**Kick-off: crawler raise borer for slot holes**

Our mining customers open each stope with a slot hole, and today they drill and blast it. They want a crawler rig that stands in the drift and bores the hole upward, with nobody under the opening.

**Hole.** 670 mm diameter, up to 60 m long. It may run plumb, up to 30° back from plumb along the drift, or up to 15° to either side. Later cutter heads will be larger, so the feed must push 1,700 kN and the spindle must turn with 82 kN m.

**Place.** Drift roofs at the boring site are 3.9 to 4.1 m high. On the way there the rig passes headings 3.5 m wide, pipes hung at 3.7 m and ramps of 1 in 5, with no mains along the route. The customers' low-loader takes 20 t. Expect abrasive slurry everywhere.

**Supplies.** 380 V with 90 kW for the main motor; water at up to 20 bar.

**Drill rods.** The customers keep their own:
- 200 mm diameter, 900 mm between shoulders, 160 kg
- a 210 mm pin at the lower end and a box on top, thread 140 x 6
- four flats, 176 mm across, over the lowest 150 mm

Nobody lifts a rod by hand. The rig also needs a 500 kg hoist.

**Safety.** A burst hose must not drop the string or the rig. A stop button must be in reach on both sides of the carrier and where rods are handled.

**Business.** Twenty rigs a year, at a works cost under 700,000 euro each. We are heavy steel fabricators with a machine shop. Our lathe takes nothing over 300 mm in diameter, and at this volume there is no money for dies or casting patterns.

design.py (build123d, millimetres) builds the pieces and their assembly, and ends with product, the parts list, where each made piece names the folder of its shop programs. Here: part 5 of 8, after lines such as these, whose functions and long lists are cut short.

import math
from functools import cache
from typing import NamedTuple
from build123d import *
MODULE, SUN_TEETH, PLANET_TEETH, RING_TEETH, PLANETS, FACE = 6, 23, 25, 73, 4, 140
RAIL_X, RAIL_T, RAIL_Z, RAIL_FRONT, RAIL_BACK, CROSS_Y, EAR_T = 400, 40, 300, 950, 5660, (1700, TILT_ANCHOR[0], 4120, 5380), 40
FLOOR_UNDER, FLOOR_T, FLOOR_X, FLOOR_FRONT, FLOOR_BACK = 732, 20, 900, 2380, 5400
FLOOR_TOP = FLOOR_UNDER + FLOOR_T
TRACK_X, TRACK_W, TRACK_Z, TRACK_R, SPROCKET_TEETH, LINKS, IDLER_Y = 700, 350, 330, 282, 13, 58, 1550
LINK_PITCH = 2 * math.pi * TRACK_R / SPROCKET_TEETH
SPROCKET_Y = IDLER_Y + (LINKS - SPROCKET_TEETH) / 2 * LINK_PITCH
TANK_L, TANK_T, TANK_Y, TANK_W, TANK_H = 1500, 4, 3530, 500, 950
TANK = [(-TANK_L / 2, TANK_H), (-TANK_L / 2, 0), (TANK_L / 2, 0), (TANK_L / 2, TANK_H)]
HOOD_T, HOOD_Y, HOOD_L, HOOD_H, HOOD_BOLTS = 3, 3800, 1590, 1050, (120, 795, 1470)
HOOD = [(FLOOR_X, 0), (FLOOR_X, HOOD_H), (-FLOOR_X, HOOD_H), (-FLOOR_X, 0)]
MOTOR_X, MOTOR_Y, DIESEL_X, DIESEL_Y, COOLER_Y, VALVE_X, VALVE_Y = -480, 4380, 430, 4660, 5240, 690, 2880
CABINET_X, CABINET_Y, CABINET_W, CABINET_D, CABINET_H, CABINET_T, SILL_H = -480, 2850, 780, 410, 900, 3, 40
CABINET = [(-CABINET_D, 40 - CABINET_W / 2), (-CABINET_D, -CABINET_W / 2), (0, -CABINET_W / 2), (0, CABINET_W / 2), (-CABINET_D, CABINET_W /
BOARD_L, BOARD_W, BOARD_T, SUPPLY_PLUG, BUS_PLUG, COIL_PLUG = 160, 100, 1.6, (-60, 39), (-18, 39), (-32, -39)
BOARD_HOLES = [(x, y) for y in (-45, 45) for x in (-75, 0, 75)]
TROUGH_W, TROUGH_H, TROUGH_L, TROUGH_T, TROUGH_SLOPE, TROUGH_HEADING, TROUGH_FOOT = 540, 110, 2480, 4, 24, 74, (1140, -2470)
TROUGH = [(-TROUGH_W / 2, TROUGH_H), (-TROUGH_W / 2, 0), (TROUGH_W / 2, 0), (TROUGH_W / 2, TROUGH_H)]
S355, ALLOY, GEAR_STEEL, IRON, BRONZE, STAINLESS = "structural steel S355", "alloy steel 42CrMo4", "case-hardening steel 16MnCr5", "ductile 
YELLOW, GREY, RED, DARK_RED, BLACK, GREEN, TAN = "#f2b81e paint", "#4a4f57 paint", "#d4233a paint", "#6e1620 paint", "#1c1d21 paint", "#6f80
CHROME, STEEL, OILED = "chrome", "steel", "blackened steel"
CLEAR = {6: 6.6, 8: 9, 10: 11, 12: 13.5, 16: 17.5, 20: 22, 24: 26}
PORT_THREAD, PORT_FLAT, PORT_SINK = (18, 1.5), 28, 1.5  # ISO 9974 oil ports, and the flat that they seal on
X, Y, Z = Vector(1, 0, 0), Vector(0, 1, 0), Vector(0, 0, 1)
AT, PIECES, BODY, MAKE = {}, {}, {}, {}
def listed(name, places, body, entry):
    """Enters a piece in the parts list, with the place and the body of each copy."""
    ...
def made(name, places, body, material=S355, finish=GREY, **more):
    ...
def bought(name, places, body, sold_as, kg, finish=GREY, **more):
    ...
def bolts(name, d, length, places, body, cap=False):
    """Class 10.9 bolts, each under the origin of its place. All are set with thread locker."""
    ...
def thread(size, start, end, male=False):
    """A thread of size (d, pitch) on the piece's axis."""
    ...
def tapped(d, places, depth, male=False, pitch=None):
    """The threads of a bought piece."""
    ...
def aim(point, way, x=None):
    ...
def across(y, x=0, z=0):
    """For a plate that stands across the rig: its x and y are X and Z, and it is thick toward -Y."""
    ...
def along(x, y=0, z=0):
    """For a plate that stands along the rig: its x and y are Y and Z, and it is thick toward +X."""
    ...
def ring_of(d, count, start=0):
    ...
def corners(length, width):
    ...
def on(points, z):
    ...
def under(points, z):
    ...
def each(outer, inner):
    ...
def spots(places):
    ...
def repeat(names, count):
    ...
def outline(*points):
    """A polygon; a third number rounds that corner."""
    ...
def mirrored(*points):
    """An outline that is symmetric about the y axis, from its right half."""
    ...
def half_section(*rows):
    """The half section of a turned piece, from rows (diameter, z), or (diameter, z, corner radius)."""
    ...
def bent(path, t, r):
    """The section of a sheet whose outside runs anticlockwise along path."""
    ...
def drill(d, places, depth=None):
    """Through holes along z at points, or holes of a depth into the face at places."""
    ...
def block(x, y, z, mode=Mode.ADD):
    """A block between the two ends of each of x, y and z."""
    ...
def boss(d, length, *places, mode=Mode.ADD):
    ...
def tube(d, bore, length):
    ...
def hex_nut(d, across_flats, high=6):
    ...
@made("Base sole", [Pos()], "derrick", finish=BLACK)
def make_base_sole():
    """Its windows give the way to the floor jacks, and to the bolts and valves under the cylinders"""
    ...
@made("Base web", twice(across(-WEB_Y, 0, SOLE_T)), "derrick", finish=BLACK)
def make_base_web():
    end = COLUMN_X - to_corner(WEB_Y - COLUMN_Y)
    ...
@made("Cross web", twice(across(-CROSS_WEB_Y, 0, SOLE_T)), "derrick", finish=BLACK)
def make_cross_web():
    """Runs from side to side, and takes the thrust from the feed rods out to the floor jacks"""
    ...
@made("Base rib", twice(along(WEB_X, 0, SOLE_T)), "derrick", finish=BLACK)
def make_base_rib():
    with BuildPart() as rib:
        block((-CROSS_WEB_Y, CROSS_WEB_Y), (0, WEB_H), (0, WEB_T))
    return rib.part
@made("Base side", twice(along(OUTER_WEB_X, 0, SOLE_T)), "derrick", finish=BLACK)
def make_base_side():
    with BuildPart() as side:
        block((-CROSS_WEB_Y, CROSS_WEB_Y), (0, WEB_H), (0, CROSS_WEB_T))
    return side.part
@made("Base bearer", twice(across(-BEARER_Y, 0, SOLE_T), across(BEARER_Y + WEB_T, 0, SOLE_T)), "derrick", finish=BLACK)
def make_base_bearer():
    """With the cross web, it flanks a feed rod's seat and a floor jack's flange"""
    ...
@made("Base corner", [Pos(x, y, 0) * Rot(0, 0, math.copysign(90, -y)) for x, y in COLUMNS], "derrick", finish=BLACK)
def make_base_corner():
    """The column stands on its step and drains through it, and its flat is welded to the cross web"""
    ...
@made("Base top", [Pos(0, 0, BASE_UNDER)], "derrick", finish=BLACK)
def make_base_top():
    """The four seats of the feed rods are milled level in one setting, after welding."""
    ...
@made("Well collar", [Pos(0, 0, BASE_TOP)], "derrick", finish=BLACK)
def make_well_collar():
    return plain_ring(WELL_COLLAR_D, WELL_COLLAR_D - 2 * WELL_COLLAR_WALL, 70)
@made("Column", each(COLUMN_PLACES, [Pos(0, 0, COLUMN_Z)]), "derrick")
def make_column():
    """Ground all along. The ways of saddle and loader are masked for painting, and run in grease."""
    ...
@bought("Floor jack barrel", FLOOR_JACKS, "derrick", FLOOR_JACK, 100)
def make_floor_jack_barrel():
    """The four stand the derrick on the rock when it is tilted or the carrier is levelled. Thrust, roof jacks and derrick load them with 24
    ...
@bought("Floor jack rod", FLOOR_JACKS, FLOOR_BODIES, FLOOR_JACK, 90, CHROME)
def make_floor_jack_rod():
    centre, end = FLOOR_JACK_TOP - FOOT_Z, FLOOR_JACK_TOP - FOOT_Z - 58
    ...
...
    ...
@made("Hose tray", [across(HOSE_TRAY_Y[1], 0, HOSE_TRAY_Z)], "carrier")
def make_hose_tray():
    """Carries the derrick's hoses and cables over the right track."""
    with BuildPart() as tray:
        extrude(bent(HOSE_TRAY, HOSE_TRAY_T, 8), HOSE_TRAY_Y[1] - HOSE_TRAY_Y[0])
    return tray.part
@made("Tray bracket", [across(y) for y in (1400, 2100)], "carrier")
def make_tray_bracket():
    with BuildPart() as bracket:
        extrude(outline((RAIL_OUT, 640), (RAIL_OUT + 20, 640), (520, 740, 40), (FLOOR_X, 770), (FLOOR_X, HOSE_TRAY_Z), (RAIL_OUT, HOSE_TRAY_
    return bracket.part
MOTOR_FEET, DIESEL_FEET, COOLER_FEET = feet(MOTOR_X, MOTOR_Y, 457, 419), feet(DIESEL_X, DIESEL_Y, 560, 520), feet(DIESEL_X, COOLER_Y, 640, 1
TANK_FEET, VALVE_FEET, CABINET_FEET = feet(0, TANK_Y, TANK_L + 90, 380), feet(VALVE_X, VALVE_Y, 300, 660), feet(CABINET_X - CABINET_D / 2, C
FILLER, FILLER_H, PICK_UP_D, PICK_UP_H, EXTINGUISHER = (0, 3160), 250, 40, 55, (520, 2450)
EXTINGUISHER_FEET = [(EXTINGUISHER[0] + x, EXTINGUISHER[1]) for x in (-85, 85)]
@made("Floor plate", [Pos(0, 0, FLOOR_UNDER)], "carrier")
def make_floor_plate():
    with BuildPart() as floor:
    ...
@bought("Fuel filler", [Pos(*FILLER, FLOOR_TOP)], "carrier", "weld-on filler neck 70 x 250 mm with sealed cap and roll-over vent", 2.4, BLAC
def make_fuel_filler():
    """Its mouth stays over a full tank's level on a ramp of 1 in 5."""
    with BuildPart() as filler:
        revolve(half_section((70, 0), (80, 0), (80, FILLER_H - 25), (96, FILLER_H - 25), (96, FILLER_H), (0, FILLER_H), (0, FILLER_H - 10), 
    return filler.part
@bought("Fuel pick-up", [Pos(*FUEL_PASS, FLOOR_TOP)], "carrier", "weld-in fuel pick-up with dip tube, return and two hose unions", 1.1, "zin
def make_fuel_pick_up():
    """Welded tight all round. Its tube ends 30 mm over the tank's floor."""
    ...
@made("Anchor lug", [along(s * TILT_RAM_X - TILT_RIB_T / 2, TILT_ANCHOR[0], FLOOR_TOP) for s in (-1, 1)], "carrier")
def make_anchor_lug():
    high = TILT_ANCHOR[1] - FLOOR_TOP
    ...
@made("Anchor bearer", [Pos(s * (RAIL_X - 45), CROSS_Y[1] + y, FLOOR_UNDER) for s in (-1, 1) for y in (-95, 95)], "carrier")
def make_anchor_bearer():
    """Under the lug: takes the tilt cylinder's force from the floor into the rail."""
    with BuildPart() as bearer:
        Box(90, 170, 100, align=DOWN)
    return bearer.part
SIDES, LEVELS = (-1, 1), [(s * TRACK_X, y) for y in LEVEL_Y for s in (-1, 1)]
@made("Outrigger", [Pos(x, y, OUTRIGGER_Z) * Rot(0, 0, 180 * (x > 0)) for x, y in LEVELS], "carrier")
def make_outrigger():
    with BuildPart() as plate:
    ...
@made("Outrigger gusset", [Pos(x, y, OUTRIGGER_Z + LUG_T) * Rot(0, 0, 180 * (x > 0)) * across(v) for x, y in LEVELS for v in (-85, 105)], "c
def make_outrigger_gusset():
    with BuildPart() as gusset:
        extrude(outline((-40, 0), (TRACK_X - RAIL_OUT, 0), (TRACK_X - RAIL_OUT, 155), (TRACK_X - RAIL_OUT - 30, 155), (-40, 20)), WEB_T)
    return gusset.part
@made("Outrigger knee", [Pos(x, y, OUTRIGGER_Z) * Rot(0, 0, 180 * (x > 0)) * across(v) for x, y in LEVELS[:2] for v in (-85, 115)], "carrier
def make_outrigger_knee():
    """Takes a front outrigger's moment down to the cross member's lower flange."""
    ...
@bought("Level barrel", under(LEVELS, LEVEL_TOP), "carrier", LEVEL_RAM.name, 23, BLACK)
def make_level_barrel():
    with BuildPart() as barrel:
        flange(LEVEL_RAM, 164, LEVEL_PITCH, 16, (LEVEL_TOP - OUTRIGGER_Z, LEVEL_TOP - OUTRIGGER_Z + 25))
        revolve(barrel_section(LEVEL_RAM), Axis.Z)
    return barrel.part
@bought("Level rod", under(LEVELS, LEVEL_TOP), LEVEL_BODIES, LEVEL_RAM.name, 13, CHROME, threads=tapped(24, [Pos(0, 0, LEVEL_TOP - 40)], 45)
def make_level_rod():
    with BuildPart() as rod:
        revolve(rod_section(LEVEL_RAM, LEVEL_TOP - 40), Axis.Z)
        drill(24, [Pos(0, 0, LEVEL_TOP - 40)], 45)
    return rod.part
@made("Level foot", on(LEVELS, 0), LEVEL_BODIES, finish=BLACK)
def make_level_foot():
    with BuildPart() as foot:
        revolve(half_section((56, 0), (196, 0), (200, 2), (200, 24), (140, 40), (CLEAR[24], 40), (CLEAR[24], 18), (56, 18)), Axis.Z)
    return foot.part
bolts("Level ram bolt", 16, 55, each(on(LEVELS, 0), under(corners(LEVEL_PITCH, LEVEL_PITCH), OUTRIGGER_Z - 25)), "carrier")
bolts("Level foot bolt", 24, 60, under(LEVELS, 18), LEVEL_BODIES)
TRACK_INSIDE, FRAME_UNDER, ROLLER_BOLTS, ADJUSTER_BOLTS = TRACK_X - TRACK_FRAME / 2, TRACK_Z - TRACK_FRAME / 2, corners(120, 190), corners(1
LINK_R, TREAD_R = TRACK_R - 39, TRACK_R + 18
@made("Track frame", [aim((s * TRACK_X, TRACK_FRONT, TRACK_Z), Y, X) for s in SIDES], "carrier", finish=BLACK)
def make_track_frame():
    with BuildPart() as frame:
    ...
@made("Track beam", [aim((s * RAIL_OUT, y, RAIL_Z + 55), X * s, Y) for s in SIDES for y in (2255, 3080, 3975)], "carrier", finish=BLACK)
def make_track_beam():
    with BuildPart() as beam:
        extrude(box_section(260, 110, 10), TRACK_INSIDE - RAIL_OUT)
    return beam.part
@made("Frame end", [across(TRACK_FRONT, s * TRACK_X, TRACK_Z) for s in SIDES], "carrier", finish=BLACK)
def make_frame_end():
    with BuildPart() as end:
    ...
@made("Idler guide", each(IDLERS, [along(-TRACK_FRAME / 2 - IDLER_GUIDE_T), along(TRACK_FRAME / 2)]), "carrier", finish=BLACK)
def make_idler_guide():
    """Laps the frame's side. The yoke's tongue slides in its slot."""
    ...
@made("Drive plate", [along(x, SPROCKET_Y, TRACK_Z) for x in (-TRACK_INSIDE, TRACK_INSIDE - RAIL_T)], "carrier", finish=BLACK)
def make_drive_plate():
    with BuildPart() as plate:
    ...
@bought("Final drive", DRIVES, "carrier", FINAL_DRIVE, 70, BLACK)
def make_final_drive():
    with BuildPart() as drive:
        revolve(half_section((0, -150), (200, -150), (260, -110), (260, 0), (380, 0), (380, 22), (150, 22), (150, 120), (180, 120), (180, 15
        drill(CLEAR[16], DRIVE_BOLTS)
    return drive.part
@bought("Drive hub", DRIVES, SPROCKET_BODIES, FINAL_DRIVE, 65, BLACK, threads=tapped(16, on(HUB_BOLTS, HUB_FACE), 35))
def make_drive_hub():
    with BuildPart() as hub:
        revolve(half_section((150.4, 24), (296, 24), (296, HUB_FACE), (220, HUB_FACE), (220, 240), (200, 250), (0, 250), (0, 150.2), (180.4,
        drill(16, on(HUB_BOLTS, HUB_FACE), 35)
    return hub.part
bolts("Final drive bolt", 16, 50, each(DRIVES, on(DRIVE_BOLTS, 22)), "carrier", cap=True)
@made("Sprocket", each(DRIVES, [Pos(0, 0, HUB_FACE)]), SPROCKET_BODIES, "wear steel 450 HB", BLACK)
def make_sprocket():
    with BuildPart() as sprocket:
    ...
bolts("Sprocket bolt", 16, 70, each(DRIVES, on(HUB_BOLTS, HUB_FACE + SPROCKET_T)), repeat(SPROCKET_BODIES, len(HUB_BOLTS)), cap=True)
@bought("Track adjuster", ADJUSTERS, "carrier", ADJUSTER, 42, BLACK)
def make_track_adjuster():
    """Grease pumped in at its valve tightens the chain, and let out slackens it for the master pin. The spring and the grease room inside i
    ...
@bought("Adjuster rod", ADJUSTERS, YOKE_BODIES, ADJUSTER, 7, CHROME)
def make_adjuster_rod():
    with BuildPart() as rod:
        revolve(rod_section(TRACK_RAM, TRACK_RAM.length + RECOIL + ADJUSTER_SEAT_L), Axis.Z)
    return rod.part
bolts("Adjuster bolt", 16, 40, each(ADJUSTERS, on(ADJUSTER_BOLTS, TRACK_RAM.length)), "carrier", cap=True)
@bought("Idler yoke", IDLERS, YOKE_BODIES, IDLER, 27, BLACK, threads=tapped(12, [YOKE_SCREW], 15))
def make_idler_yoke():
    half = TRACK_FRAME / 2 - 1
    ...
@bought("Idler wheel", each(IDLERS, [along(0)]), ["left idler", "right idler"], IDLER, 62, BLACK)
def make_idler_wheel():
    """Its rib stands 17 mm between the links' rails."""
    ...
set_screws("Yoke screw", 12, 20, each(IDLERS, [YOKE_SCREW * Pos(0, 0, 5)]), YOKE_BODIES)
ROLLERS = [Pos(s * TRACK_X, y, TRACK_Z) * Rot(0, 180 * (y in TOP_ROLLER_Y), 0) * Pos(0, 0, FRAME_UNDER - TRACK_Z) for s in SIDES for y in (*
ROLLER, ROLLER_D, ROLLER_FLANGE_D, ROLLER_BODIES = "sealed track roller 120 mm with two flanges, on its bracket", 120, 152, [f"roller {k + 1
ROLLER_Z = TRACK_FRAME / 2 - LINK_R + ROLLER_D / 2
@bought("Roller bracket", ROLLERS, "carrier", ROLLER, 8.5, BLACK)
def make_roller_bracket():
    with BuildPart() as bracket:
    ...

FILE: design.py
@bought("Track roller", each(ROLLERS, [along(0, 0, ROLLER_Z)]), ROLLER_BODIES, ROLLER, 11, BLACK)
def make_track_roller():
    """Six carry each track on the floor, and two its upper run. Their flanges reach 16 mm down the outsides of the links' rails, and hold the chain in a turn."""
    side = [(ROLLER_D, 57), (ROLLER_FLANGE_D, 60), (ROLLER_FLANGE_D, 70), (60, 70), (60, 77.8), (44.2, 77.8)]
    with BuildPart() as roller:
        revolve(half_section(*side, *[(d, -z) for d, z in reversed(side)]), Axis.Z)
    return roller.part


bolts("Roller bolt", 12, 35, each(ROLLERS, under(ROLLER_BOLTS, -20)), "carrier", cap=True)


def on_track(k):
    """The place of the chain's pin k in the track's plane, with y pointing outward."""
    run, s = SPROCKET_Y - IDLER_Y, k * LINK_PITCH
    half, turn = divmod(s, run + math.pi * TRACK_R)
    place = Rot(0, 0, 180 + math.degrees(turn / TRACK_R)) * Pos(0, TRACK_R) if turn < math.pi * TRACK_R else Pos(math.pi * TRACK_R - turn, TRACK_R)
    return Rot(0, 0, 180 * half) * Pos(run / 2, 0) * place


@bought("Track chain", [along(s * TRACK_X, (IDLER_Y + SPROCKET_Y) / 2, TRACK_Z) for s in SIDES], "carrier", "steel track chain, 58 links of 136 mm, 350 mm shoes", 505, "#2a2826 paint")
def make_track_chain():
    """The bushings that lie in the sprocket are left out"""
    run = SPROCKET_Y - IDLER_Y
    with BuildPart() as chain:
        with BuildSketch() as shoes:
            SlotCenterToCenter(run, 2 * TREAD_R + 24)
            with Locations(*[on_track(k + 0.5) * Pos(0, TREAD_R - TRACK_R + 20) for k in range(LINKS)]):
                Rectangle(36, 2 * (TRACK_Z - TREAD_R - 20))
            SlotCenterToCenter(run, 2 * TREAD_R, mode=Mode.SUBTRACT)
        extrude(amount=TRACK_W / 2, both=True)
        with BuildSketch(Plane.XY.offset(24), Plane.XY.offset(-54)):
            SlotCenterToCenter(run, 2 * TREAD_R)
            SlotCenterToCenter(run, 2 * LINK_R, mode=Mode.SUBTRACT)
        extrude(amount=30)
        boss(42, 48, *[on_track(k) * Pos(0, 0, -24) for k in range(LINKS) if on_track(k).position.X < run / 2 - 160])
    return chain.part


# ---------------------------------------------------------------- power pack

SUCTION_Z, SUCTION_D, SUCTION_L, SHUT_OFF_L, LID_T, EXHAUST_Z = 140, 114, 70, 160, 12, 948
SUCTION = aim((0, TANK_Y + TANK_W / 2 - 20, FLOOR_TOP + 10 + SUCTION_Z), Y, X)
DRAIN_D, LEAK_PORT = 25, (560, 800)
TANK_AT = across(TANK_Y + TANK_W / 2 - TANK_T, 0, FLOOR_TOP + 10)

CLEANOUT, DRAIN = [aim((-TANK_L / 2, high, TANK_W / 2 - TANK_T), -X, Z) for high in (330, 32)]
CLEANOUTS, TANK_FRONT = [TANK_AT * CLEANOUT, *under([FUEL_SUMP], RAIL_Z)], across(TANK_Y - TANK_W / 2 + TANK_T, 0, FLOOR_TOP + 10)


def standing(x, y):
    return [Pos(x, y, FLOOR_TOP)]


@made("Tank shell", [TANK_AT], "carrier", finish=YELLOW)
def make_tank_shell():
    """660 litres of oil."""
    with BuildPart() as shell:
        extrude(bent(TANK, TANK_T, 8), TANK_W - 2 * TANK_T)
        drill(CLEANOUT_BORE, [CLEANOUT], TANK_T)
        drill(DRAIN_D, [DRAIN], TANK_T)
    return shell.part


@made("Cleanout ring", CLEANOUTS, "carrier", finish=YELLOW)
def make_cleanout_ring():
    with BuildPart() as ring:
        tube(CLEANOUT_D, CLEANOUT_BORE, CLEANOUT_T)
        drill(10, CLEANOUT_BOLTS)
    return ring.part


@made("Cleanout cover", each(CLEANOUTS, [Pos(0, 0, CLEANOUT_T)]), "carrier", finish=YELLOW)
def make_cleanout_cover():
    """Closed on liquid gasket."""
    with BuildPart() as cover:
        tube(CLEANOUT_D, PORT_THREAD[0], COVER_T)
        drill(CLEAR[10], CLEANOUT_BOLTS)
    return cover.part

bolts("Cleanout bolt", 10, 25, each(AT["Cleanout cover"], on(CLEANOUT_BOLTS, COVER_T)), "carrier")
bought("Drain plug", each(AT["Cleanout cover"], [Pos(0, 0, COVER_T)]), "carrier", PORT_PLUG, 0.06, OILED, threads=[thread(PORT_THREAD, -12, 0, True)])(make_port_plug)


def ball_valve(d, bore, length):
    """Drawn open, with its lever along it; the ball is left out"""
    with BuildPart() as valve:
        revolve(half_section((bore, 0), (d, 0), (d, 0.15 * length), (1.4 * d, 0.3 * length), (1.4 * d, 0.7 * length), (d, 0.85 * length), (d, length), (bore, length)), Axis.Z)
        boss(0.4 * d, 0.35 * d, aim((0, -0.6 * d, length / 2), -Y))
        block((-10, 10), (-0.95 * d - 5, -0.95 * d), (0.4 * length, 1.5 * length))
    return valve.part


@bought("Drain valve", [TANK_AT * DRAIN * Rot(0, 0, 180)], "carrier", "weld-on ball valve DN25", 0.9, "zinc steel", material="mild steel S235")
def make_drain_valve():
    return ball_valve(34, DRAIN_D, 80)


@made("Tank front", [TANK_FRONT], "carrier", finish=YELLOW)
def make_tank_front():
    with BuildPart() as front:
        extrude(outline(*TANK), TANK_T)
        drill(HOSE_SIZES[0] + 2.2, [LEAK_PORT])
    return front.part


@bought("Leak union", [TANK_FRONT * Pos(*LEAK_PORT, TANK_T / 2)], "carrier", "weld-in bulkhead union 16S, ISO 8434-1", 0.15, "zinc steel", material="mild steel S235")
def make_leak_union():
    """The head motor's case drain runs freely into the tank, under the oil's level."""
    return union(HOSE_SIZES[0])


@made("Tank back", [across(TANK_Y + TANK_W / 2, 0, FLOOR_TOP + 10)], "carrier", finish=YELLOW)
def make_tank_back():
    with BuildPart() as back:
        extrude(outline(*TANK), TANK_T)
        drill(SUCTION_D + 0.2, [(0, SUCTION_Z)])
    return back.part


@made("Suction socket", [SUCTION], "carrier", finish=YELLOW)
def make_suction_socket():
    """The pumps' 350 litres a minute pass it at 0.7 m/s."""
    with BuildPart() as socket:
        tube(SUCTION_D, SUCTION_D - 10, SUCTION_L)
    return socket.part


@bought("Suction valve", [SUCTION * Pos(0, 0, SUCTION_L)], "carrier", "weld-on ball valve DN100, with a DN50 branch after its ball", 11, BLACK, material="mild steel S235")
def make_suction_valve():
    return ball_valve(SUCTION_D, SUCTION_D - 10, SHUT_OFF_L)


FILTER_AT, FILTER_BOLTS, TANK_TOP = (450, 0), ring_of(160, 4, 45), FLOOR_TOP + 10 + TANK_H


@made("Tank lid", [Pos(0, TANK_Y, TANK_TOP)], "carrier", finish=YELLOW)
def make_tank_lid():
    with BuildPart() as lid:
        block((-TANK_L / 2 - 12, TANK_L / 2 + 12), (-TANK_W / 2 - 8, TANK_W / 2 + 8), (0, LID_T))
        drill(121, [FILTER_AT])
        drill(10, [(FILTER_AT[0] + x, y) for x, y in FILTER_BOLTS])
    return lid.part


@made("Tank foot", [Pos(s * (TANK_L / 2 + 15), TANK_Y, FLOOR_TOP) * Rot(0, 0, 180 * (s < 0)) for s in SIDES], "carrier", finish=YELLOW)
def make_tank_foot():
    with BuildPart() as foot:
        block((-60, 55), (-TANK_W / 2 + 20, TANK_W / 2 - 20), (0, 10))
        drill(CLEAR[12], [(30, y - TANK_Y) for _, y in TANK_FEET[::2]])
    return foot.part


bolts("Tank bolt", 12, 25, on(TANK_FEET, FLOOR_TOP + 10), "carrier")
FILTER = Pos(FILTER_AT[0], TANK_Y, TANK_TOP + LID_T)


@bought("Return filter", [FILTER], "carrier", "tank-top return filter 10 micron, with breather, level and temperature sensor 24 V 1 W", 9, BLACK)
def make_return_filter():
    with BuildPart() as unit:
        revolve(half_section((0, -420), (120, -420), (120, 0), (190, 0), (190, 14), (130, 14), (130, 80), (100, 95), (0, 95)), Axis.Z)
        drill(CLEAR[10], FILTER_BOLTS)
    return unit.part


bolts("Filter bolt", 10, 25, each([FILTER], on(FILTER_BOLTS, 14)), "carrier", cap=True)
MOTOR_H, MOTOR_FACE, PUMP_BOLTS = 280, 400, ring_of(500, 8, 22.5)
MOTOR_SHAFT = aim((0, MOTOR_FACE, MOTOR_H), Y, X)


@bought("Main motor", standing(MOTOR_X, MOTOR_Y), "carrier", "induction motor IEC 280M B35, 90 kW 380 V 165 A, 1480 rpm", 650, "#2f5f9e paint", threads=tapped(16, each([MOTOR_SHAFT], on(PUMP_BOLTS, 0)), 22))
def make_main_motor():
    """It turns the pump; its shaft, and the coupling in the bell housing, are left out"""
    with BuildPart() as motor:
        revolve(MOTOR_SHAFT * half_section((0, 0), (550, 0), (550, -22), (440, -22), (440, -90), (500, -90), (500, -720), (540, -720), (540, -900), (470, -950), (0, -950)), Axis((0, 0, MOTOR_H), Y))
        with Locations(MOTOR_SHAFT * Pos(0, 0, -405)), PolarLocations(258, 13, -200, 234):
            Box(30, 10, 600)
        block((-270, 270), (-250, 250), (0, 35))
        block((-150, 150), (-250, 250), (35, 90))
        block((-120, 120), (0, 240), (MOTOR_H + 230, MOTOR_H + 390))  # terminal box
        drill(CLEAR[20], on(corners(457, 419), 35), 35)
        drill(16, each([MOTOR_SHAFT], on(PUMP_BOLTS, 0)), 22)
    return motor.part


PUMP = standing(MOTOR_X, MOTOR_Y)[0] * MOTOR_SHAFT


@bought("Main pump", [PUMP], "carrier", "axial piston pump 190 cc and 45 cc in tandem, 35 MPa, with bell housing and coupling", 165, BLACK)
def make_main_pump():
    with BuildPart() as pump:
        revolve(half_section((0, 0), (550, 0), (550, 20), (440, 20), (290, 190), (290, 210), (0, 210)), Axis.Z)
        block((-130, 130), (-120, 120), (210, 430))
        block((-85, 85), (-80, 80), (430, 560))
        drill(CLEAR[16], PUMP_BOLTS)
    return pump.part


bolts("Pump bolt", 16, 40, each([PUMP], on(PUMP_BOLTS, 20)), "carrier")
bolts("Main motor bolt", 20, 55, on(MOTOR_FEET, FLOOR_TOP + 35), "carrier")


@bought("Diesel", standing(DIESEL_X, DIESEL_Y), "carrier", "diesel power unit 96 kW, 2200 rpm, with travel pump, starter battery and exhaust cleaner", 560, "#39434a paint")
def make_diesel():
    with BuildPart() as diesel:
        block((-320, 320), (-300, 300), (0, 30))
        block((-160, 160), (-330, 360), (30, 260))  # sump
        block((-210, 210), (-360, 380), (260, 620))
        block((-130, 130), (-330, 350), (620, 800))
        boss(460, 130, aim((0, -360, 370), -Y))  # flywheel housing
        block((-115, 115), (-760, -490), (260, 480))  # travel pump
        boss(200, 520, aim((0, -260, 895), Y))
        drill(CLEAR[20], on(corners(560, 520), 30), 30)
    return diesel.part


bolts("Diesel bolt", 20, 50, on(DIESEL_FEET, FLOOR_TOP + 30), "carrier")


@bought("Cooler", standing(DIESEL_X, COOLER_Y), "carrier", "oil and water cooler, 110 kW together, with hydraulic fan", 95, BLACK)
def make_cooler():
    with BuildPart() as cooler:
        block((-350, 350), (-115, 115), (0, 10))
        block((-350, 350), (-65, 65), (10, 860))
        boss(600, 60, aim((0, -65, 470), -Y))
        drill(CLEAR[12], on(corners(640, 190), 10), 10)
    return cooler.part


bolts("Cooler bolt", 12, 25, on(COOLER_FEET, FLOOR_TOP + 10), "carrier")


SECTIONS, SECTION_PITCH, SECTION_Z, BANK_H = 10, 58, (110, 290, 470), 580
WATER_BLOCK, WATER_BLOCK_H, COCK_H, COCKS, WATER_BLOCK_BOLTS = Pos(32, -175, BANK_H), 50, 60, range(-80, 81, 40), [(0, -110), (0, 110)]


@bought("Valve bank", standing(VALVE_X, VALVE_Y), "carrier", "load-sensing valve bank, 30 sections and a 3/2 valve, 35 MPa, coils 24 V 0.8 A, with pressure sensors", 235, "zinc steel",
        threads=tapped(8, each([WATER_BLOCK], on(WATER_BLOCK_BOLTS, 0)), 20))
def make_valve_bank():
    with BuildPart() as bank:
        block((-175, 175), (-355, 355), (0, 12))
        block((-60, 60), (-300, 300), (12, BANK_H))
        with Locations(*[(0, 0, z) for z in SECTION_Z]), GridLocations(0, SECTION_PITCH, 1, SECTIONS):
            Box(230, SECTION_PITCH - 4, 110)
        drill(CLEAR[12], on(corners(300, 660), 12), 12)
        drill(8, each([WATER_BLOCK], on(WATER_BLOCK_BOLTS, 0)), 20)
    return bank.part


bolts("Valve bank bolt", 12, 25, on(VALVE_FEET, FLOOR_TOP + 12), "carrier")
WATER_MANIFOLD = standing(VALVE_X, VALVE_Y)[0] * WATER_BLOCK


@bought("Water manifold", [WATER_MANIFOLD], "carrier", "stainless water manifold DN25, 20 bar, with strainer and five ball cocks", 5, "stainless steel")
def make_water_manifold():
    """The mine's water never meets the oil: its cocks serve the three sprays, the wash-down hose and the head's swivel. Their balls are left out"""
    with BuildPart() as manifold:
        block((-25, 25), (-120, 120), (0, WATER_BLOCK_H))
        boss(28, COCK_H, *[(0, y, WATER_BLOCK_H) for y in COCKS])
        for y in COCKS:
            block((13, 22), (y - 6, y + 6), (WATER_BLOCK_H + 20, WATER_BLOCK_H + 90))  # its lever, open
        boss(36, 30, along(25, 0, WATER_BLOCK_H / 2))
        drill(CLEAR[8], WATER_BLOCK_BOLTS)
    return manifold.part


bolts("Water manifold bolt", 8, 65, each([WATER_MANIFOLD], on(WATER_BLOCK_BOLTS, WATER_BLOCK_H)), "carrier", cap=True)


@bought("Extinguisher", standing(*EXTINGUISHER), "carrier", "powder fire extinguisher 6 kg in its floor bracket", 11, RED)
def make_extinguisher():
    with BuildPart() as bottle:
        block((-105, 105), (-30, 30), (0, 8))
        revolve(half_section((0, 8), (120, 8), (130, 20), (130, 520), (100, 570), (36, 595), (36, 660), (0, 660)), Axis.Z)
        drill(CLEAR[12], [(-85, 0), (85, 0)])
    return bottle.part


bolts("Extinguisher bolt", 12, 25, on(EXTINGUISHER_FEET, FLOOR_TOP + 8), "carrier")
HOOD_AT, SILL_Z, STOP_D, STOP_THREAD, GLAND_THREAD = across(HOOD_Y + HOOD_L, 0, FLOOR_TOP), 25, 22.5, (22, 1), (63, 1.5)
HOOD_STOP = along(FLOOR_X, 800, HOOD_L - 160)
# The place of a door lies on its wall, under the axis of its hinges: x runs to its latches, and z outward
DOOR_T, DOOR_GAP, DOOR_LAP, LATCH_IN, LATCH_GRIP, HANDLE_SCREWS = 3, 4, 20, 32, 14, [(0, -60), (0, 60)]
HOOD_DOOR_W, HOOD_DOOR_H = 1100, 780
HOOD_DOORS = [aim((s * FLOOR_X, HOOD_Y + HOOD_L - 140, FLOOR_TOP + 520), X * s, -Y) for s in SIDES]
HOOD_JAMB = DOOR_GAP + HOOD_DOOR_W - DOOR_LAP
HOOD_LATCH, HOOD_HANDLE = Pos(HOOD_JAMB - LATCH_IN, 0, DOOR_T), Pos(HOOD_JAMB - 110, 0, DOOR_T)
CABINET_DOOR, *HOOD_DOOR_BODIES = DOOR_BODIES = ["cabinet door", "left door", "right door"]


def door_outline(width, height):
    return Pos(DOOR_GAP + width / 2, 0) * mirrored((width / 2, -height / 2, 6), (width / 2, height / 2, 6))


@made("Hood", [HOOD_AT], "carrier", finish=YELLOW)
def make_hood():
    with BuildPart() as hood:
        extrude(bent(HOOD, HOOD_T, 6), HOOD_L)
        for side, door in zip(SIDES, HOOD_DOORS):
            drill(CLEAR[10], [aim((side * FLOOR_X, SILL_Z, z), X * side) for z in HOOD_BOLTS], HOOD_T)
            with BuildSketch(Plane(HOOD_AT.inverse() * door)), Locations((DOOR_GAP + HOOD_DOOR_W / 2, 0)):
                RectangleRounded(HOOD_DOOR_W - 2 * DOOR_LAP, HOOD_DOOR_H - 2 * DOOR_LAP, 25)
            extrude(amount=-HOOD_T, mode=Mode.SUBTRACT)
        drill(STOP_D, [HOOD_STOP], HOOD_T)
    return hood.part


@made("Hood door", HOOD_DOORS, HOOD_DOOR_BODIES, finish=YELLOW)
def make_hood_door():
    """For the daily checks of diesel, pump and cooler."""
    with BuildPart() as door:
        extrude(door_outline(HOOD_DOOR_W, HOOD_DOOR_H), DOOR_T)
        with BuildSketch(), Locations((490, 0)), GridLocations(290, 50, 3, 12):
            SlotOverall(260, 11)
        extrude(amount=DOOR_T, mode=Mode.SUBTRACT)
        drill(STOP_D, spots([HOOD_LATCH]))
        drill(CLEAR[6], spots(each([HOOD_HANDLE], on(HANDLE_SCREWS, 0))))
    return door.part


@made("Latch keeper", each(HOOD_DOORS, [Pos(HOOD_JAMB, 0, DOOR_T - LATCH_GRIP)]), "carrier", finish=YELLOW)
def make_latch_keeper():
    with BuildPart() as keeper:
        block((0, 40), (-40, 40), (0, LATCH_GRIP - DOOR_T - HOOD_T))
    return keeper.part


@made("Hood eye", [along(s * (FLOOR_X - 25) - 6, HOOD_Y + HOOD_L / 2 + 150, FLOOR_TOP + HOOD_H) for s in SIDES], "carrier", finish=YELLOW)
def make_hood_eye():
    with BuildPart() as eye:
        extrude(mirrored((70, 0), (30, 75, 30)), 12)
        drill(34, [(0, 38)])
    return eye.part


@made("Hood back", [HOOD_AT * Pos(0, 0, -HOOD_T)], "carrier", finish=YELLOW)
def make_hood_back():
    with BuildPart() as back:
        extrude(mirrored((FLOOR_X, 0), (FLOOR_X, HOOD_H, 9)), HOOD_T)
        with BuildSketch():
            with Locations((0, 500)), GridLocations(420, 36, 4, 20):
                SlotOverall(360, 11)
        extrude(amount=HOOD_T, mode=Mode.SUBTRACT)
        drill(80, [(DIESEL_X, EXHAUST_Z)])
    return back.part


@made("Hood sill", [along(x, HOOD_Y + HOOD_L, FLOOR_TOP) for x in (HOOD_T - FLOOR_X, FLOOR_X - HOOD_T - 12)], "carrier")
def make_hood_sill():
    with BuildPart() as sill:
        block((10 - HOOD_L, -10), (0, 2 * SILL_Z), (0, 12))
        drill(10, [(-z, SILL_Z) for z in HOOD_BOLTS])
    return sill.part


bolts("Hood bolt", 10, 16, [HOOD_AT * aim((s * FLOOR_X, SILL_Z, z), X * s) for s in SIDES for z in HOOD_BOLTS], "carrier")

# ---------------------------------------------------------------- electrical cabinet

CABINET_AT = Pos(CABINET_X, CABINET_Y, FLOOR_TOP + 5)
WALL = aim((-CABINET_T, 0, 0), -X, -Y)  # the inside of the back wall: x runs toward the derrick and y up
FRONT, FRAME_T, FRAME_BAND, GEAR_PLATE_T = aim((-CABINET_D, 0, 0), -X, -Y), 8, 18, 8
GEAR_WALL, FRAME_OUT, DOOR_W = WALL * Pos(0, 0, GEAR_PLATE_T), CABINET_W / 2 - 7, 732
DOOR = CABINET_AT * FRONT * Pos(-DOOR_W / 2 - DOOR_GAP, CABINET_H / 2, FRAME_T)
BOARDS = [Pos(140 * k, 777) * Rot(0, 0, 90) for k in range(-2, 3)]
BOARD_SCREWS = spots(each(BOARDS, on(BOARD_HOLES, 0)))
# Switchgear: its middle on the wall, width, height and depth
GEAR = {"Breaker": (220, 230, 110, 200, 110), "Contactor": (40, 230, 130, 190, 170), "Soft starter": (-210, 290, 220, 310, 230), "Power supply": (280, 590, 90, 130, 125), "Safety relay": (150, 590, 45, 110, 115),
        "Controller": (-60, 600, 240, 110, 55), "Earth bar": (318, 200, 44, 80, 25)}
GLANDS = [aim((-x, s * CABINET_W / 2, z), Y * s) for s, x, z in ((-1, 160, 440), (1, 345, 60), (-1, 250, 660), (-1, 330, 560))]  # mains, motor, coils, sensors
ISOLATOR, ISOLATOR_SHAFT_D = aim((-66, -CABINET_W / 2, 290), -Y, Z), 10
ISOLATOR_REACH = CABINET_W / 2 - GEAR["Breaker"][0] - GEAR["Breaker"][2] / 2 + 10


def gear_screws(name):
    x, y, _, high, _ = GEAR[name]
    return [(x, y - high / 2 - 10), (x, y + high / 2 + 10)]


GEAR_SCREWS = [p for name in GEAR for p in gear_screws(name)]


@made("Cabinet shell", [CABINET_AT], "carrier", STAINLESS, "stainless steel")
def make_cabinet_shell():
    with BuildPart() as shell:
        extrude(bent(CABINET, CABINET_T, 4), CABINET_H)
        drill(4.2, each([WALL], on(BOARD_SCREWS, 0)), CABINET_T)
        drill(GLAND_THREAD[0] + 0.5, GLANDS, CABINET_T)
        drill(STOP_D, [ISOLATOR], CABINET_T)
    return shell.part


@made("Gear plate", [CABINET_AT * WALL], "carrier", STAINLESS, "stainless steel")
def make_gear_plate():
    """The switchgear screws to it, so that no screw passes the wall."""
    with BuildPart() as plate:
        block((-345, 345), (60, 690), (0, GEAR_PLATE_T))
        drill(6, GEAR_SCREWS)
    return plate.part


@made("Door sill", [CABINET_AT * FRONT * Pos(0, y, -CABINET_T) for y in (0, CABINET_H - SILL_H)], "carrier", STAINLESS, "stainless steel")
def make_door_sill():
    with BuildPart() as sill:
        block((CABINET[0][1], CABINET[-1][1]), (0, SILL_H), (0, CABINET_T))
    return sill.part


@made("Door frame", [CABINET_AT * FRONT], "carrier", STAINLESS, "stainless steel")
def make_door_frame():
    """The door shuts against it, with the gasket inside."""
    with BuildPart() as frame:
        block((-FRAME_OUT, FRAME_OUT), (1, CABINET_H - 1), (0, FRAME_T))
        block((FRAME_BAND - FRAME_OUT, FRAME_OUT - FRAME_BAND), (FRAME_BAND, CABINET_H - FRAME_BAND), (0, FRAME_T), Mode.SUBTRACT)
    return frame.part


@bought("Door gasket", [CABINET_AT * FRONT * Pos(0, CABINET_H / 2, FRAME_T / 2)], "carrier", "self-adhesive closed-cell EPDM foam gasket 13 x 11", 0.07, "black rubber", material="foam")
def make_door_gasket():
    """Drawn free: the door squeezes it from 11 mm to 8."""
    with BuildPart() as gasket:
        Box(728, 862, 11)
        Box(702, 836, 11, mode=Mode.SUBTRACT)
    return gasket.part


@made("Cabinet floor", [CABINET_AT * Pos(-CABINET_D / 2, 0, -5)], "carrier", STAINLESS, "stainless steel")
def make_cabinet_floor():
    with BuildPart() as floor:
        block((-CABINET_D / 2 - 6, CABINET_D / 2 + 6), (-CABINET_W / 2 - 6, CABINET_W / 2 + 6), (0, 5))
        drill(CLEAR[12], corners(300, 660))
    return floor.part


@made("Cabinet roof", [CABINET_AT * Pos(-CABINET_D / 2, 0, CABINET_H)], "carrier", STAINLESS, "stainless steel")
def make_cabinet_roof():
    with BuildPart() as roof:
        with BuildSketch():
            RectangleRounded(CABINET_D + 30, CABINET_W + 30, 12)
        extrude(amount=CABINET_T)
    return roof.part


CABINET_JAMB = DOOR_GAP + DOOR_W / 2 + CABINET[-1][1]
DOOR_STOP, DOOR_HANDLE, DOOR_LATCHES = Pos(550, 250, DOOR_T), Pos(CABINET_JAMB - LATCH_IN, 0, DOOR_T), on([(CABINET_JAMB - LATCH_IN, y) for y in (-300, 300)], DOOR_T)


@made("Cabinet door", [DOOR], CABINET_DOOR, STAINLESS, "stainless steel")
def make_cabinet_door():
    with BuildPart() as door:
        extrude(door_outline(DOOR_W, CABINET_H - 8), DOOR_T)
        drill(STOP_D, spots([DOOR_STOP, *DOOR_LATCHES]))
        drill(CLEAR[6], spots(each([DOOR_HANDLE], on(HANDLE_SCREWS, 0))))
    return door.part


DOORS, DOOR_OPEN, HINGE_H, KNUCKLE_D = [DOOR, *HOOD_DOORS], 110, 14, 16
HINGES, HINGE = each(DOORS, on([(0, -300), (0, 300)], 0)), "weld-on hinge 80 mm with a stop at 110 deg"


def knuckle(d, length, mode=Mode.ADD):
    boss(d, length, across(length / 2, 0, HINGE_H), mode=mode)


@bought("Hinge block", HINGES, "carrier", HINGE, 0.25, "stainless steel", material=STAINLESS)
def make_hinge_block():
    horn = Vector(0, HINGE_H) + Vector(24, 0).rotate(Axis.Z, DOOR_OPEN)
    with BuildPart() as hinge:
        extrude(Plane.XZ * outline((-13, 0), (0, 0), (0, HINGE_H), (horn.X, horn.Y), (-13, horn.Y)), 40, both=True)
        knuckle(KNUCKLE_D, 80)
        knuckle(KNUCKLE_D + 0.4, 40.4, Mode.SUBTRACT)
        knuckle(8, 80)
    return hinge.part


@bought("Hinge leaf", HINGES, repeat(DOOR_BODIES, 2), HINGE, 0.17, "stainless steel", material=STAINLESS)
def make_hinge_leaf():
    with BuildPart() as leaf:
        block((0, 45), (-20, 20), (DOOR_T, HINGE_H))
        knuckle(KNUCKLE_D, 40)
        knuckle(8.1, 40, Mode.SUBTRACT)
    return leaf.part


def quarter_arm(z):
    """A lever along x that turns through 90 degrees, between the two heights in z."""
    boss(20, z[1] - z[0], (0, 0, z[0]))
    block((0, 45), (-10, 10), z)


def quarter_stops(z):
    block((4, 14), (-15, -10), z)
    block((-15, -10), (4, 14), z)


LATCHES, LATCH = each([DOOR], DOOR_LATCHES) + each(HOOD_DOORS, [HOOD_LATCH]), "quarter-turn latch with friction spring, for an 8 mm square key, IP65"
LATCH_DOORS, LATCH_BODIES = [CABINET_DOOR, *DOOR_BODIES], [f"latch {k + 1}" for k in range(len(LATCHES))]


@bought("Latch body", LATCHES, LATCH_DOORS, LATCH, 0.08, "stainless steel", threads=[thread(STOP_THREAD, -DOOR_T, 9, True)])
def make_latch_body():
    with BuildPart() as body:
        block((-15, 15), (-15, 15), (-LATCH_GRIP, -DOOR_T))
        boss(STOP_THREAD[0], 9 + DOOR_T, (0, 0, -DOOR_T))
        quarter_stops((-LATCH_GRIP - 4, -LATCH_GRIP))
        Hole(7.05)
        drill(17.2, [Pos(0, 0, 9)], 6)
    return body.part


@bought("Latch cam", LATCHES, LATCH_BODIES, LATCH, 0.06, "stainless steel")
def make_latch_cam():
    back = -LATCH_GRIP - 0.03
    with BuildPart() as cam:
        revolve(half_section((0, back), (14, back), (14, 3.03), (17, 3.03), (17, 5), (0, 5)), Axis.Z)
        block((-4, 4), (-4, 4), (5, 9))
        quarter_arm((back - 4, back))
        extrude(along(16) * outline((-10, back - 3), (2, back), (-10, back)), 30, mode=Mode.SUBTRACT)  # the ramp draws the door in
    return cam.part


HANDLES, HANDLE_FEET = [DOOR * DOOR_HANDLE, *each(HOOD_DOORS, [HOOD_HANDLE])], under(HANDLE_SCREWS, 0)


@bought("Door handle", HANDLES, DOOR_BODIES, "stainless bow handle 120 mm", 0.18, "stainless steel", threads=tapped(6, HANDLE_FEET, 14))
def make_door_handle():
    half = HANDLE_SCREWS[1][1]
    with BuildPart() as handle:
        with BuildLine(Plane.YZ) as bow:
            FilletPolyline((-half, 0), (-half, 45), (half, 45), (half, 0), radius=18)
        with BuildSketch(), Locations((0, -half)):
            Circle(6)
        sweep(path=bow.line)
        drill(6, HANDLE_FEET, 14)
    return handle.part


bolts("Handle screw", 6, 12, each(HANDLES, under(HANDLE_SCREWS, -DOOR_T)), repeat(DOOR_BODIES, 2), cap=True)
ISOLATOR_HANDLE = "side-operated rotary handle with detents and shaft, for a 250 A breaker, padlockable, IP65"


@bought("Isolator plate", [CABINET_AT * ISOLATOR], "carrier", ISOLATOR_HANDLE, 0.1, "yellow plastic", threads=[thread(STOP_THREAD, -15, 0, True)])
def make_isolator_plate():
    with BuildPart() as plate:
        with BuildSketch():
            RectangleRounded(65, 65, 6)
        extrude(amount=10)
        boss(STOP_THREAD[0], 15, (0, 0, -15))
        quarter_stops((10, 16))
        Hole(ISOLATOR_SHAFT_D / 2 + 0.05)
    return plate.part


@bought("Isolator handle", [CABINET_AT * ISOLATOR], "isolator", ISOLATOR_HANDLE, 0.15, "red plastic")
def make_isolator_handle():
    """Switches the breaker off from outside, and takes a padlock. The square end of its shaft is left out"""
    d = ISOLATOR_SHAFT_D
    with BuildPart() as handle:
        revolve(half_section((0, -ISOLATOR_REACH), (d, -ISOLATOR_REACH), (d, -19), (16, -19), (16, -15.1), (d, -15.1), (d, 10.1), (0, 10.1)), Axis.Z)
        quarter_arm((10.1, 34))
        drill(8, [across(-10, 34, 24)], 20)
    return handle.part


bolts("Cabinet bolt", 12, 20, on(CABINET_FEET, FLOOR_TOP + 5), "carrier")
bolts("Gear screw", 6, 12, each([CABINET_AT * GEAR_WALL], on(GEAR_SCREWS, 5)), "carrier", cap=True)


def gear_place(name):
    return [CABINET_AT * GEAR_WALL * Pos(*GEAR[name][:2])]


def switchgear(name):
    _, _, wide, high, deep = GEAR[name]
    with BuildPart() as unit:
        block((-wide / 2, wide / 2), (-high / 2 - 20, high / 2 + 20), (0, 5))
        block((-wide / 2, wide / 2), (-high / 2, high / 2), (5, 0.7 * deep))
        block((-wide / 2, wide / 2), (-high / 4, high / 4), (0.7 * deep, deep))
        drill(CLEAR[6], [(0, -high / 2 - 10), (0, high / 2 + 10)])
    return unit.part


@bought("Breaker", gear_place("Breaker"), "carrier", "moulded-case circuit breaker 250 A 380 V, with earth-leakage and phase relay", 3, "dark grey plastic")
def make_breaker():
    with BuildPart() as breaker:
        add(switchgear("Breaker"))
        drill(ISOLATOR_SHAFT_D + 0.2, [AT["Breaker"][0].inverse() * CABINET_AT * ISOLATOR], ISOLATOR_REACH + 1)
    return breaker.part


@bought("Contactor", gear_place("Contactor"), "carrier", "contactor 185 A 380 V, coil 24 V 6 W", 4.5, "light grey plastic")
def make_contactor():
    return switchgear("Contactor")


@bought("Soft starter", gear_place("Soft starter"), "carrier", "soft starter 90 kW 380 V 170 A, with bypass and overload trip", 9, "dark grey plastic")
def make_soft_starter():
    return switchgear("Soft starter")


@bought("Power supply", gear_place("Power supply"), "carrier", "power supply 380 V to 24 V 20 A, with input fuses, battery input and 10 A fused outputs", 1.5, "aluminium")
def make_power_supply():
    return switchgear("Power supply")


@bought("Safety relay", gear_place("Safety relay"), "carrier", "two-channel safety relay 24 V 16 A", 0.4, "yellow plastic")
def make_safety_relay():
    return switchgear("Safety relay")


@bought("Controller", gear_place("Controller"), "carrier", "mobile machine controller with CAN and radio remote, 24 V 10 W", 1.3, "aluminium")
def make_controller():
    return switchgear("Controller")


@bought("Earth bar", gear_place("Earth bar"), "carrier", "brass earth terminal block, 6 ways to 95 mm2", 0.4, "brass")
def make_earth_bar():
    return switchgear("Earth bar")


@listed("Standoff", each([CABINET_AT * WALL], on(BOARD_SCREWS, -CABINET_T)), "carrier", {"bought": "STANDOFF M3x12"})
def make_standoff():
    """Self-clinching and blind; it is drawn open"""
    with BuildPart() as standoff:
        tube(4.2, 3, 12)
    return standoff.part


@made("Valve driver board", each([CABINET_AT * WALL * Pos(0, 0, 12 - CABINET_T)], BOARDS), "carrier", "FR4", "green plastic")
def make_valve_driver_board():
    """Twelve valve coils on the CAN bus."""
    with BuildPart() as board:
        with BuildSketch():
            RectangleRounded(BOARD_L, BOARD_W, 3)
        extrude(amount=BOARD_T)
        drill(3.2, BOARD_HOLES)
    return board.part


bolts("Board screw", 3, 8, each([CABINET_AT * WALL], on(BOARD_SCREWS, 12 + BOARD_T - CABINET_T)), "carrier", cap=True)


@bought("Cable gland", each([CABINET_AT], GLANDS), "carrier", "cable gland M63 x 1.5, IP68", 0.4, "brass", threads=[thread(GLAND_THREAD, -12, 0, True)])
def make_cable_gland():
    with BuildPart() as gland:
        revolve(half_section((52, -12), (GLAND_THREAD[0], -12), (GLAND_THREAD[0], 0), (76, 0), (76, 10), (70, 12), (70, 34), (62, 40), (52, 40)), Axis.Z)
    return gland.part


@bought("Stop button", [DOOR * DOOR_STOP, HOOD_AT * HOOD_STOP], [CABINET_DOOR, "carrier"], "emergency stop button 22 mm, two break contacts 24 V 6 A", 0.04, "red plastic", threads=[thread(STOP_THREAD, -15, 0, True)])
def make_stop_button():
    with BuildPart() as button:
        revolve(half_section((0, -45), (20, -45), (20, -15), (STOP_THREAD[0], -15), (STOP_THREAD[0], 0), (30, 0), (30, 16), (40, 18), (40, 28), (30, 33), (0, 34)), Axis.Z)
    return button.part


@bought("Gland nut", each(AT["Cable gland"], under([(0, 0)], -CABINET_T)), "carrier", "lock nut M63 x 1.5", 0.06, "brass", threads=[thread(GLAND_THREAD, 0, 6)])
def make_gland_nut():
    return hex_nut(GLAND_THREAD[0], 70)


@bought("Button nut", each(AT["Stop button"] + AT["Isolator plate"], under([(0, 0)], -CABINET_T)) + LATCHES, [*BODY["Stop button"], "carrier", *LATCH_DOORS], "lock nut M22 x 1", 0.01, "brass", threads=[thread(STOP_THREAD, 0, 6)])
def make_button_nut():
    return hex_nut(STOP_THREAD[0], 28)


# ---------------------------------------------------------------- cuttings trough

TROUGH_WAY = Vector(math.cos(math.radians(TROUGH_HEADING)), math.sin(math.radians(TROUGH_HEADING)), math.tan(math.radians(TROUGH_SLOPE))).normalized()
TROUGH_AT = aim((*TROUGH_FOOT, 0), TROUGH_WAY, Z.cross(TROUGH_WAY))  # z runs up the trough, and y stands on its floor
LEG_AT, MOUTH_L, MOUTH_H = TROUGH_AT * Pos(0, 0, 2200), 420, 205
MOUTH = TROUGH_AT * Pos(-10, MOUTH_H, 1270) * Rot(0, -22, 0)


@made("Trough", [TROUGH_AT], "carrier", finish="#75837a paint")
def make_trough():
    with BuildPart() as trough:
        extrude(bent(TROUGH, TROUGH_T, 8), TROUGH_L)
    return trough.part


@made("Trough trestle", [aim((LEG_AT.position.X, LEG_AT.position.Y, 0), -Vector(TROUGH_WAY.X, TROUGH_WAY.Y, 0), -Z.cross(TROUGH_WAY)) * Pos(0, 0, -6)], "carrier", finish="#75837a paint")
def make_trough_trestle():
    high = LEG_AT.position.Z
    with BuildPart() as trestle:
        extrude(mirrored((170, high - 90, 20), (230, 0), (300, 0), (250, high)), 6)
    return trestle.part


@made("Mouth saddle", [MOUTH * Pos(0, 0, z) for z in (150, 330)], "carrier", finish=GREEN)
def make_mouth_saddle():
    with BuildPart() as saddle:
        block((-100, 100), (TROUGH_T - MOUTH_H, -60), (0, 8))
        Hole(130)
    return saddle.part


@made("Hose mouth", [MOUTH], "carrier", finish=GREEN)
def make_hose_mouth():
    with BuildPart() as mouth:
        tube(260, 244, MOUTH_L)
    return mouth.part


# ---------------------------------------------------------------- how the pieces go together

SCREWS = {"ISO4017": "Hex bolt", "ISO4762": "Cap screw", "ISO4026": "Set screw"}


@cache
def uses(name):
    """Screws of one standard and size are one piece of the parts list, wherever they are used."""
    return [use for use in PIECES if PIECES[use] == PIECES[name]] if PIECES[name].get("bought", "")[:7] in SCREWS else [name]


def piece(name):
    """A screw with several uses is named after its size."""
    if len(uses(name)) == 1:
        return name
    standard, size = PIECES[name]["bought"].split()
    return f"{SCREWS[standard]} {size}"


def copies(name, *numbers):
    before = sum(len(AT[use]) for use in uses(name)[:uses(name).index(name)])
    return [f"{piece(name)}-{before + k}" for k in numbers or range(1, len(AT[name]) + 1)]


@cache
def rooms(name):
    """The box round each copy of a piece."""
    box = MAKE[name]().bounding_box(optimal=False)
    ends = [Pos(x, y, z) for x in (box.min.X, box.max.X) for y in (box.min.Y, box.max.Y) for z in (box.min.Z, box.max.Z)]
    return [[(min(v), max(v)) for v in zip(*[(at * end).position for end in ends])] for at in AT[name]]


def join(kind, name, *others):
    """Joins each copy of a piece to those copies of the others that it meets."""
    return [[a, b, kind] for other in others for a, u in zip(copies(name), rooms(name)) for b, v in zip(copies(other), rooms(other))
            if (name != other or a < b) and all(p[0] < q[1] + 1 and q[0] < p[1] + 1 for p, q in zip(u, v))]


def paired(kind, some, others):
    return [[a, b, kind] for a, b in zip(some, others)]


def put(name, way, travel, *numbers, also=(), **words):
    """Steps for the copies of a piece, which come from way: a vector, or a Location's axis "+z" or "-z" of their own. also: the other part or parts of a bought unit."""
    steps, unit = {}, [name, also] if isinstance(also, str) else [name, *also]
    for k in numbers or range(1, len(AT[name]) + 1):
        at = AT[name][k - 1]
        to = way if isinstance(way, Vector) else (at * Pos({"x": X, "y": Y, "z": Z}[way[1]] * int(way[0] + "1"))).position - at.position
        steps.setdefault((tuple(round(v, 5) + 0.0 for v in to), k * bool(also)), []).extend(copies(part, k)[0] for part in unit)
    return [{"put": names, "from": to, "travel": travel, **words} for (to, _), names in steps.items()]


def screw(name, *numbers):
    return put(name, "+z", int(PIECES[name]["bought"].split("x")[1]) + 10, *numbers)


def screw_from_side(name, way, travel, *numbers):
    """Bolts under an overhang, which are brought in from the side."""
    return [{"put": step["put"], "path": [list(Vector(step["from"]) * (step["travel"] + 10)), list(way * travel)]} for step in screw(name, *numbers)]


def fitted(name, *numbers):
    """A seal or a chain, which is opened to go into its place."""
    return [{"put": copies(name, *numbers), "in_place": "opened"}]


def group(name, way, travel, *steps):
    """What is built aside first, and then put in from way. A list in its place is a path, from where the group sits outward."""
    how = {"path": [list(move) for move in way]} if isinstance(way, list) else {"from": list(way), "travel": travel}
    return [{"group": name, "steps": [step for some in steps for step in some]}, {"put": ["@" + name], **how}]


def axis_of(place, way=Z):
    return (place * Pos(way)).position - place.position


def feed_cylinder(k):
    rings = lambda *names: [step for name in names for step in fitted(name, k)]
    lock = lambda name: put(name, "+z", 40, k)
    return group(f"feed cylinder {k}", Z, 2700, put("Feed rod", Z, 900, k),
                 group(f"stage gland {k}", Z, 500, put("Stage gland", Z, 100, k), rings("Rod seal", "Rod scraper", "Rod guide ring", "Stage backup ring", "Stage gland ring")), rings("Rod piston ring"),
                 group(f"rod piston {k}", Z, 100, put("Rod piston", Z, 100, k), rings("Rod piston seal")), lock("Rod piston screw"), rings("Rod piston band"), put("Stage tube", Z, 400, k),
                 group(f"barrel gland {k}", Z, 500, put("Barrel gland", Z, 100, k), rings("Stage seal", "Stage scraper", "Stage guide ring", "Barrel backup ring", "Barrel gland ring")),
                 group(f"stage piston {k}", Z, 100, put("Stage piston", Z, 100, k), rings("Stage piston seal", "Stage piston ring")), lock("Stage piston screw"), rings("Stage piston band"),
                 group(f"barrel {k}", Z, 500, put("Feed barrel", Z, 100, k), put("Barrel cap", Z, 100, k), put("Barrel shoulder", Z, 600, k), put("Barrel pad", "-y", 200, k), put("Bleed plug", "+z", 20, k)),
                 lock("Barrel gland screw"))


def feed_valve(k):
    return group(f"feed valve {k}", -Z, 280, put("Feed valve", Z, 100, k), fitted("Stab backup ring", k), fitted("Stab ring", k))


def drill_rod(k, way, travel):
    return group(f"drill rod {k}", way, travel, put("Drill rod", "+z", 100, k), put("Thread protector", "-z", 120, k))


def head_steps():
    planets = [group(f"planet {k}", Vector(*ORBITS[k - 1]).normalized(), 200, put("Planet gear", Z, 100, k), put("Planet bearing inner", Z, 150, k, also="Planet bearing outer")) for k in range(1, PLANETS + 1)]
    keepers = [by_path(copies("Collar keeper", k), axis_of(at, Y * 50), -Z * 130) for k, at in enumerate(AT["Collar keeper"], 1)]
    return [group("carriage", Z, 100, put("Carriage deck", Z, 100), put("Guide sleeve", Z, 400), put("Carriage girder", -Z, 50), put("Carriage cheek", Z, 450), put("Carriage rib", Z, 200), put("Sleeve rib", Z, 300), put("Head rib", Z, 100),
                  put("Hose bracket", -Y, 100), put("Small union", X, 50), put("Large union", X, 50)),
            put("Guide bush", "-z", 120), fitted("Guide scraper"), put("Dowel", Z, 40, 3, 4),
            group("main bearings", Z, 400, put("Main shaft", Z, 100), put("Thrust collar", -Z, 320), screw("Jacking hole plug"), put("Push bearing inner", -Z, 300, also="Push bearing outer"), put("Pull housing", -Z, 200), put("Preload spring", -Z, 140),
                  put("Pull bearing inner", -Z, 150, also="Pull bearing outer"), put("Lock nut", -Z, 60), screw("Lock nut screw")),
            put("Dowel", Z, 40, 5, 6), put("Push housing", Z, 250), group("head cover", Z, 150, put("Head cover", Z, 50), put("Dowel", -Z, 40, 7, 8), put("Shaft seal", Z, 40)), screw("Housing bolt"), put("Flinger", Z, 60),
            group("planet cage", -Z, 450, group("cage", Z, 100, put("Cage top", Z, 100), put("Cage hub", Z, 100), put("Cage post", -Z, 100), put("Cage foot", -Z, 100)), *planets, put("Planet pin", -Z, 220)),
            put("Ring dowel", -Z, 40), group("ring gear", -Z, 300, put("Ring gear", Z, 100), put("Dowel", -Z, 40, 1, 2)), put("Sun gear", -Z, 300),
            group("motor adapter", -Z, 200, put("Motor adapter", Z, 100), put("Thrust ring", Z, 80)), screw("Ring bolt"), put("Head motor", -Z, 150, also="Head motor rotor"), screw("Motor bolt"),
            group("floating sleeve", Z, 1100, put("Floating sleeve", Z, 200), group("water tube", -Z, 60, put("Water tube", Z, 100), put("Water flange", -Z, 860), fitted("Water ring")), screw("Water flange bolt")),
            group("sleeve nut", Z, 200, put("Sleeve nut", Z, 50), fitted("Sleeve ring")), screw("Sleeve nut screw"), put("Oil plug", "+z", 20), put("Breather", "+z", 20),
            put("Tube seal", -Z, 90), put("Water swivel", -Z, 100), screw("Swivel bolt"),
            put("Head ram barrel", Z, 400, also="Head ram rod"), screw("Head ram bolt"),
            group("shroud", Z, 200, put("Lift plate", Z, 50), put("Shroud", -Z, 50), put("Lift ear", -Z, 120), put("Wrench collar", Z, 130), *keepers, screw("Collar keeper bolt")),
            screw("Lift plate bolt"), put("Collar switch", "+z", 90), put("Switch nut", "+z", 60, 5), put("Head valve block", -Y, 300), screw("Valve block bolt")]

def loader_steps():
    out, side = axis_of(LOADER, X), axis_of(LOADER, Y)
    return [put("Swing motor", -Z, 120, also="Swing motor shaft"), screw("Swing motor bolt"),
            group("swing post", Z, 2000, put("Swing gear", Z, 100), put("Swing post", Z, 100), put("Swing key", "+z", 100), put("Swing bush", "-z", 60, 1)),
            put("Swing pinion", Z, 60), put("Pinion washer", Z, 30), screw("Pinion bolt"),
            group("guard", Z, 1950, put("Guard lid", Z, 50), put("Guard post", -Z, 60), put("Guard wall", -Z, 60, 1), put("Guard wall", -Z, 60, 2)), screw("Guard bolt"),
            group("loader arm", Z, 1800, put("Slider", Z, 100), put("Arm plate", out, 100), put("Arm web", side, 100), put("Arm flange", out, 50), fitted("Slider band"),
                  group("gripper", out, 100, put("Gripper plate", Z, 50, 1), put("Gripper web", Z, 50), put("Gripper die", Z, 50), put("Gripper plate", Z, 50, 2), put("Gripper flange", -out, 50), screw("Die screw", 1, 2, 3, 4),
                        group("jaw", side, 250, put("Jaw plate", Z, 50, 1), put("Jaw bar", Z, 50), put("Jaw die", Z, 50), put("Jaw plate", Z, 50, 2), screw("Die screw", 5, 6), put("Jaw barrel", -out, 120, also="Jaw rod"), put("Eye pin", Z, 230)),
                        put("Jaw pin", Z, 280), put("Anchor pin", Z, 280), put("Pin washer", "+z", 30, 1, 2, 3, 4), screw("Pin bolt", 1, 2, 3, 4), put("Gripper valve", side, 50), screw("Gripper valve bolt")),
                  screw_from_side("Arm bolt", -side, 150, 1, 3), screw_from_side("Arm bolt", -side, 250, 2, 4), put("Loader barrel", Z, 450, also="Loader rod"), screw("Loader ram bolt")),
            group("top collar", Z, 950, put("Top collar", Z, 50), put("Lift lug", out, 80), put("Collar lug", -out, 80), put("Swing bush", "-z", 60, 2)), screw("Collar bolt"), screw("Lift lug bolt"),
            put("Hold-down collar", "+y", 90), screw("Hold-down bolt")]


def table_steps():
    return [put("Table plate", Z, 100), put("Column socket", -Z, 100), put("Fork rail", -Z, 100), put("Rail backer", -Z, 100), put("Fork keeper", -Z, 100), put("Beam web", -Z, 100), put("Beam side", -Z, 100), put("Beam end", -Z, 200),
            put("Beam floor", -Z, 100), put("Guide socket", -Z, 50, 3, 4), put("Jib bracket", Z, 50), put("Wrench fork", "-y", 400), put("Wrench guard", -Z, 200),
            put("Wrench barrel", "-z", 300, also="Wrench rod"), screw("Wrench ram bolt"), put("Fork switch", "+z", 60), put("Switch nut", "+z", 40, 1, 2, 3, 4),
            put("Rod guide", Z, 50), screw("Rod guide bolt"), put("Work lamp", -Z, 50), screw("Lamp screw")]


def collector_steps():
    return [group("collector frame", Z, 100, put("Hopper", Z, 100), put("Hopper slope", Z, 400), put("Hopper side", Z, 500), put("Hopper front", -Y, 50), put("Hopper back", Y, 50), put("Hopper spout", Y, 50), put("Spray bar", Z, 200),
                  put("Spray socket", -Y, 50), put("Hopper stiffener", -Y, 50), put("Hopper rib", -Z, 200), put("Collector post", Z, 500), put("Collector cross bar", Z, 100),
                  put("Collector side bar", Z, 100), put("Lower lug", -Z, 100), put("Upper lug", Z, 150), put("Collector sleeve", Z, 500), put("Lift block", Z, 150), put("Pan floor", Z, 50),
                  put("Pan wall", Z, 50, 1), put("Pan wall", Z, 250, 2), put("Pan rib", Z, 250), put("Pan rim", Z, 50)),
            put("Collector bush", "-z", 80), put("Rod wiper", "-z", 100), put("Wiper ring", "-z", 100), screw("Wiper bolt")]


def jib_steps():
    return [put("Jib boom", Z, 100), put("Jib root", Z, 50), put("Sheave cheek", Z, 350), put("Sheave nose", "+z", 50), put("Sheave", Z, 200), put("Sheave pin", "+z", 120), put("Pin washer", "+z", 30, 5, 6), screw("Pin bolt", 5, 6),
            put("Winch", Z, 100, also="Winch drum"), screw("Winch bolt"), group("jib actuator", Z, 100, put("Jib spindle", Z, 100, also="Jib actuator"), put("Jib dowel", -Z, 40, 1, 2), put("Jib dowel", Z, 40, 3, 4)), screw("Jib root bolt")]

SADDLE_NIPPLES = [k for k, body in enumerate(BODY["Grease nipple"], 1) if body == "saddle"]
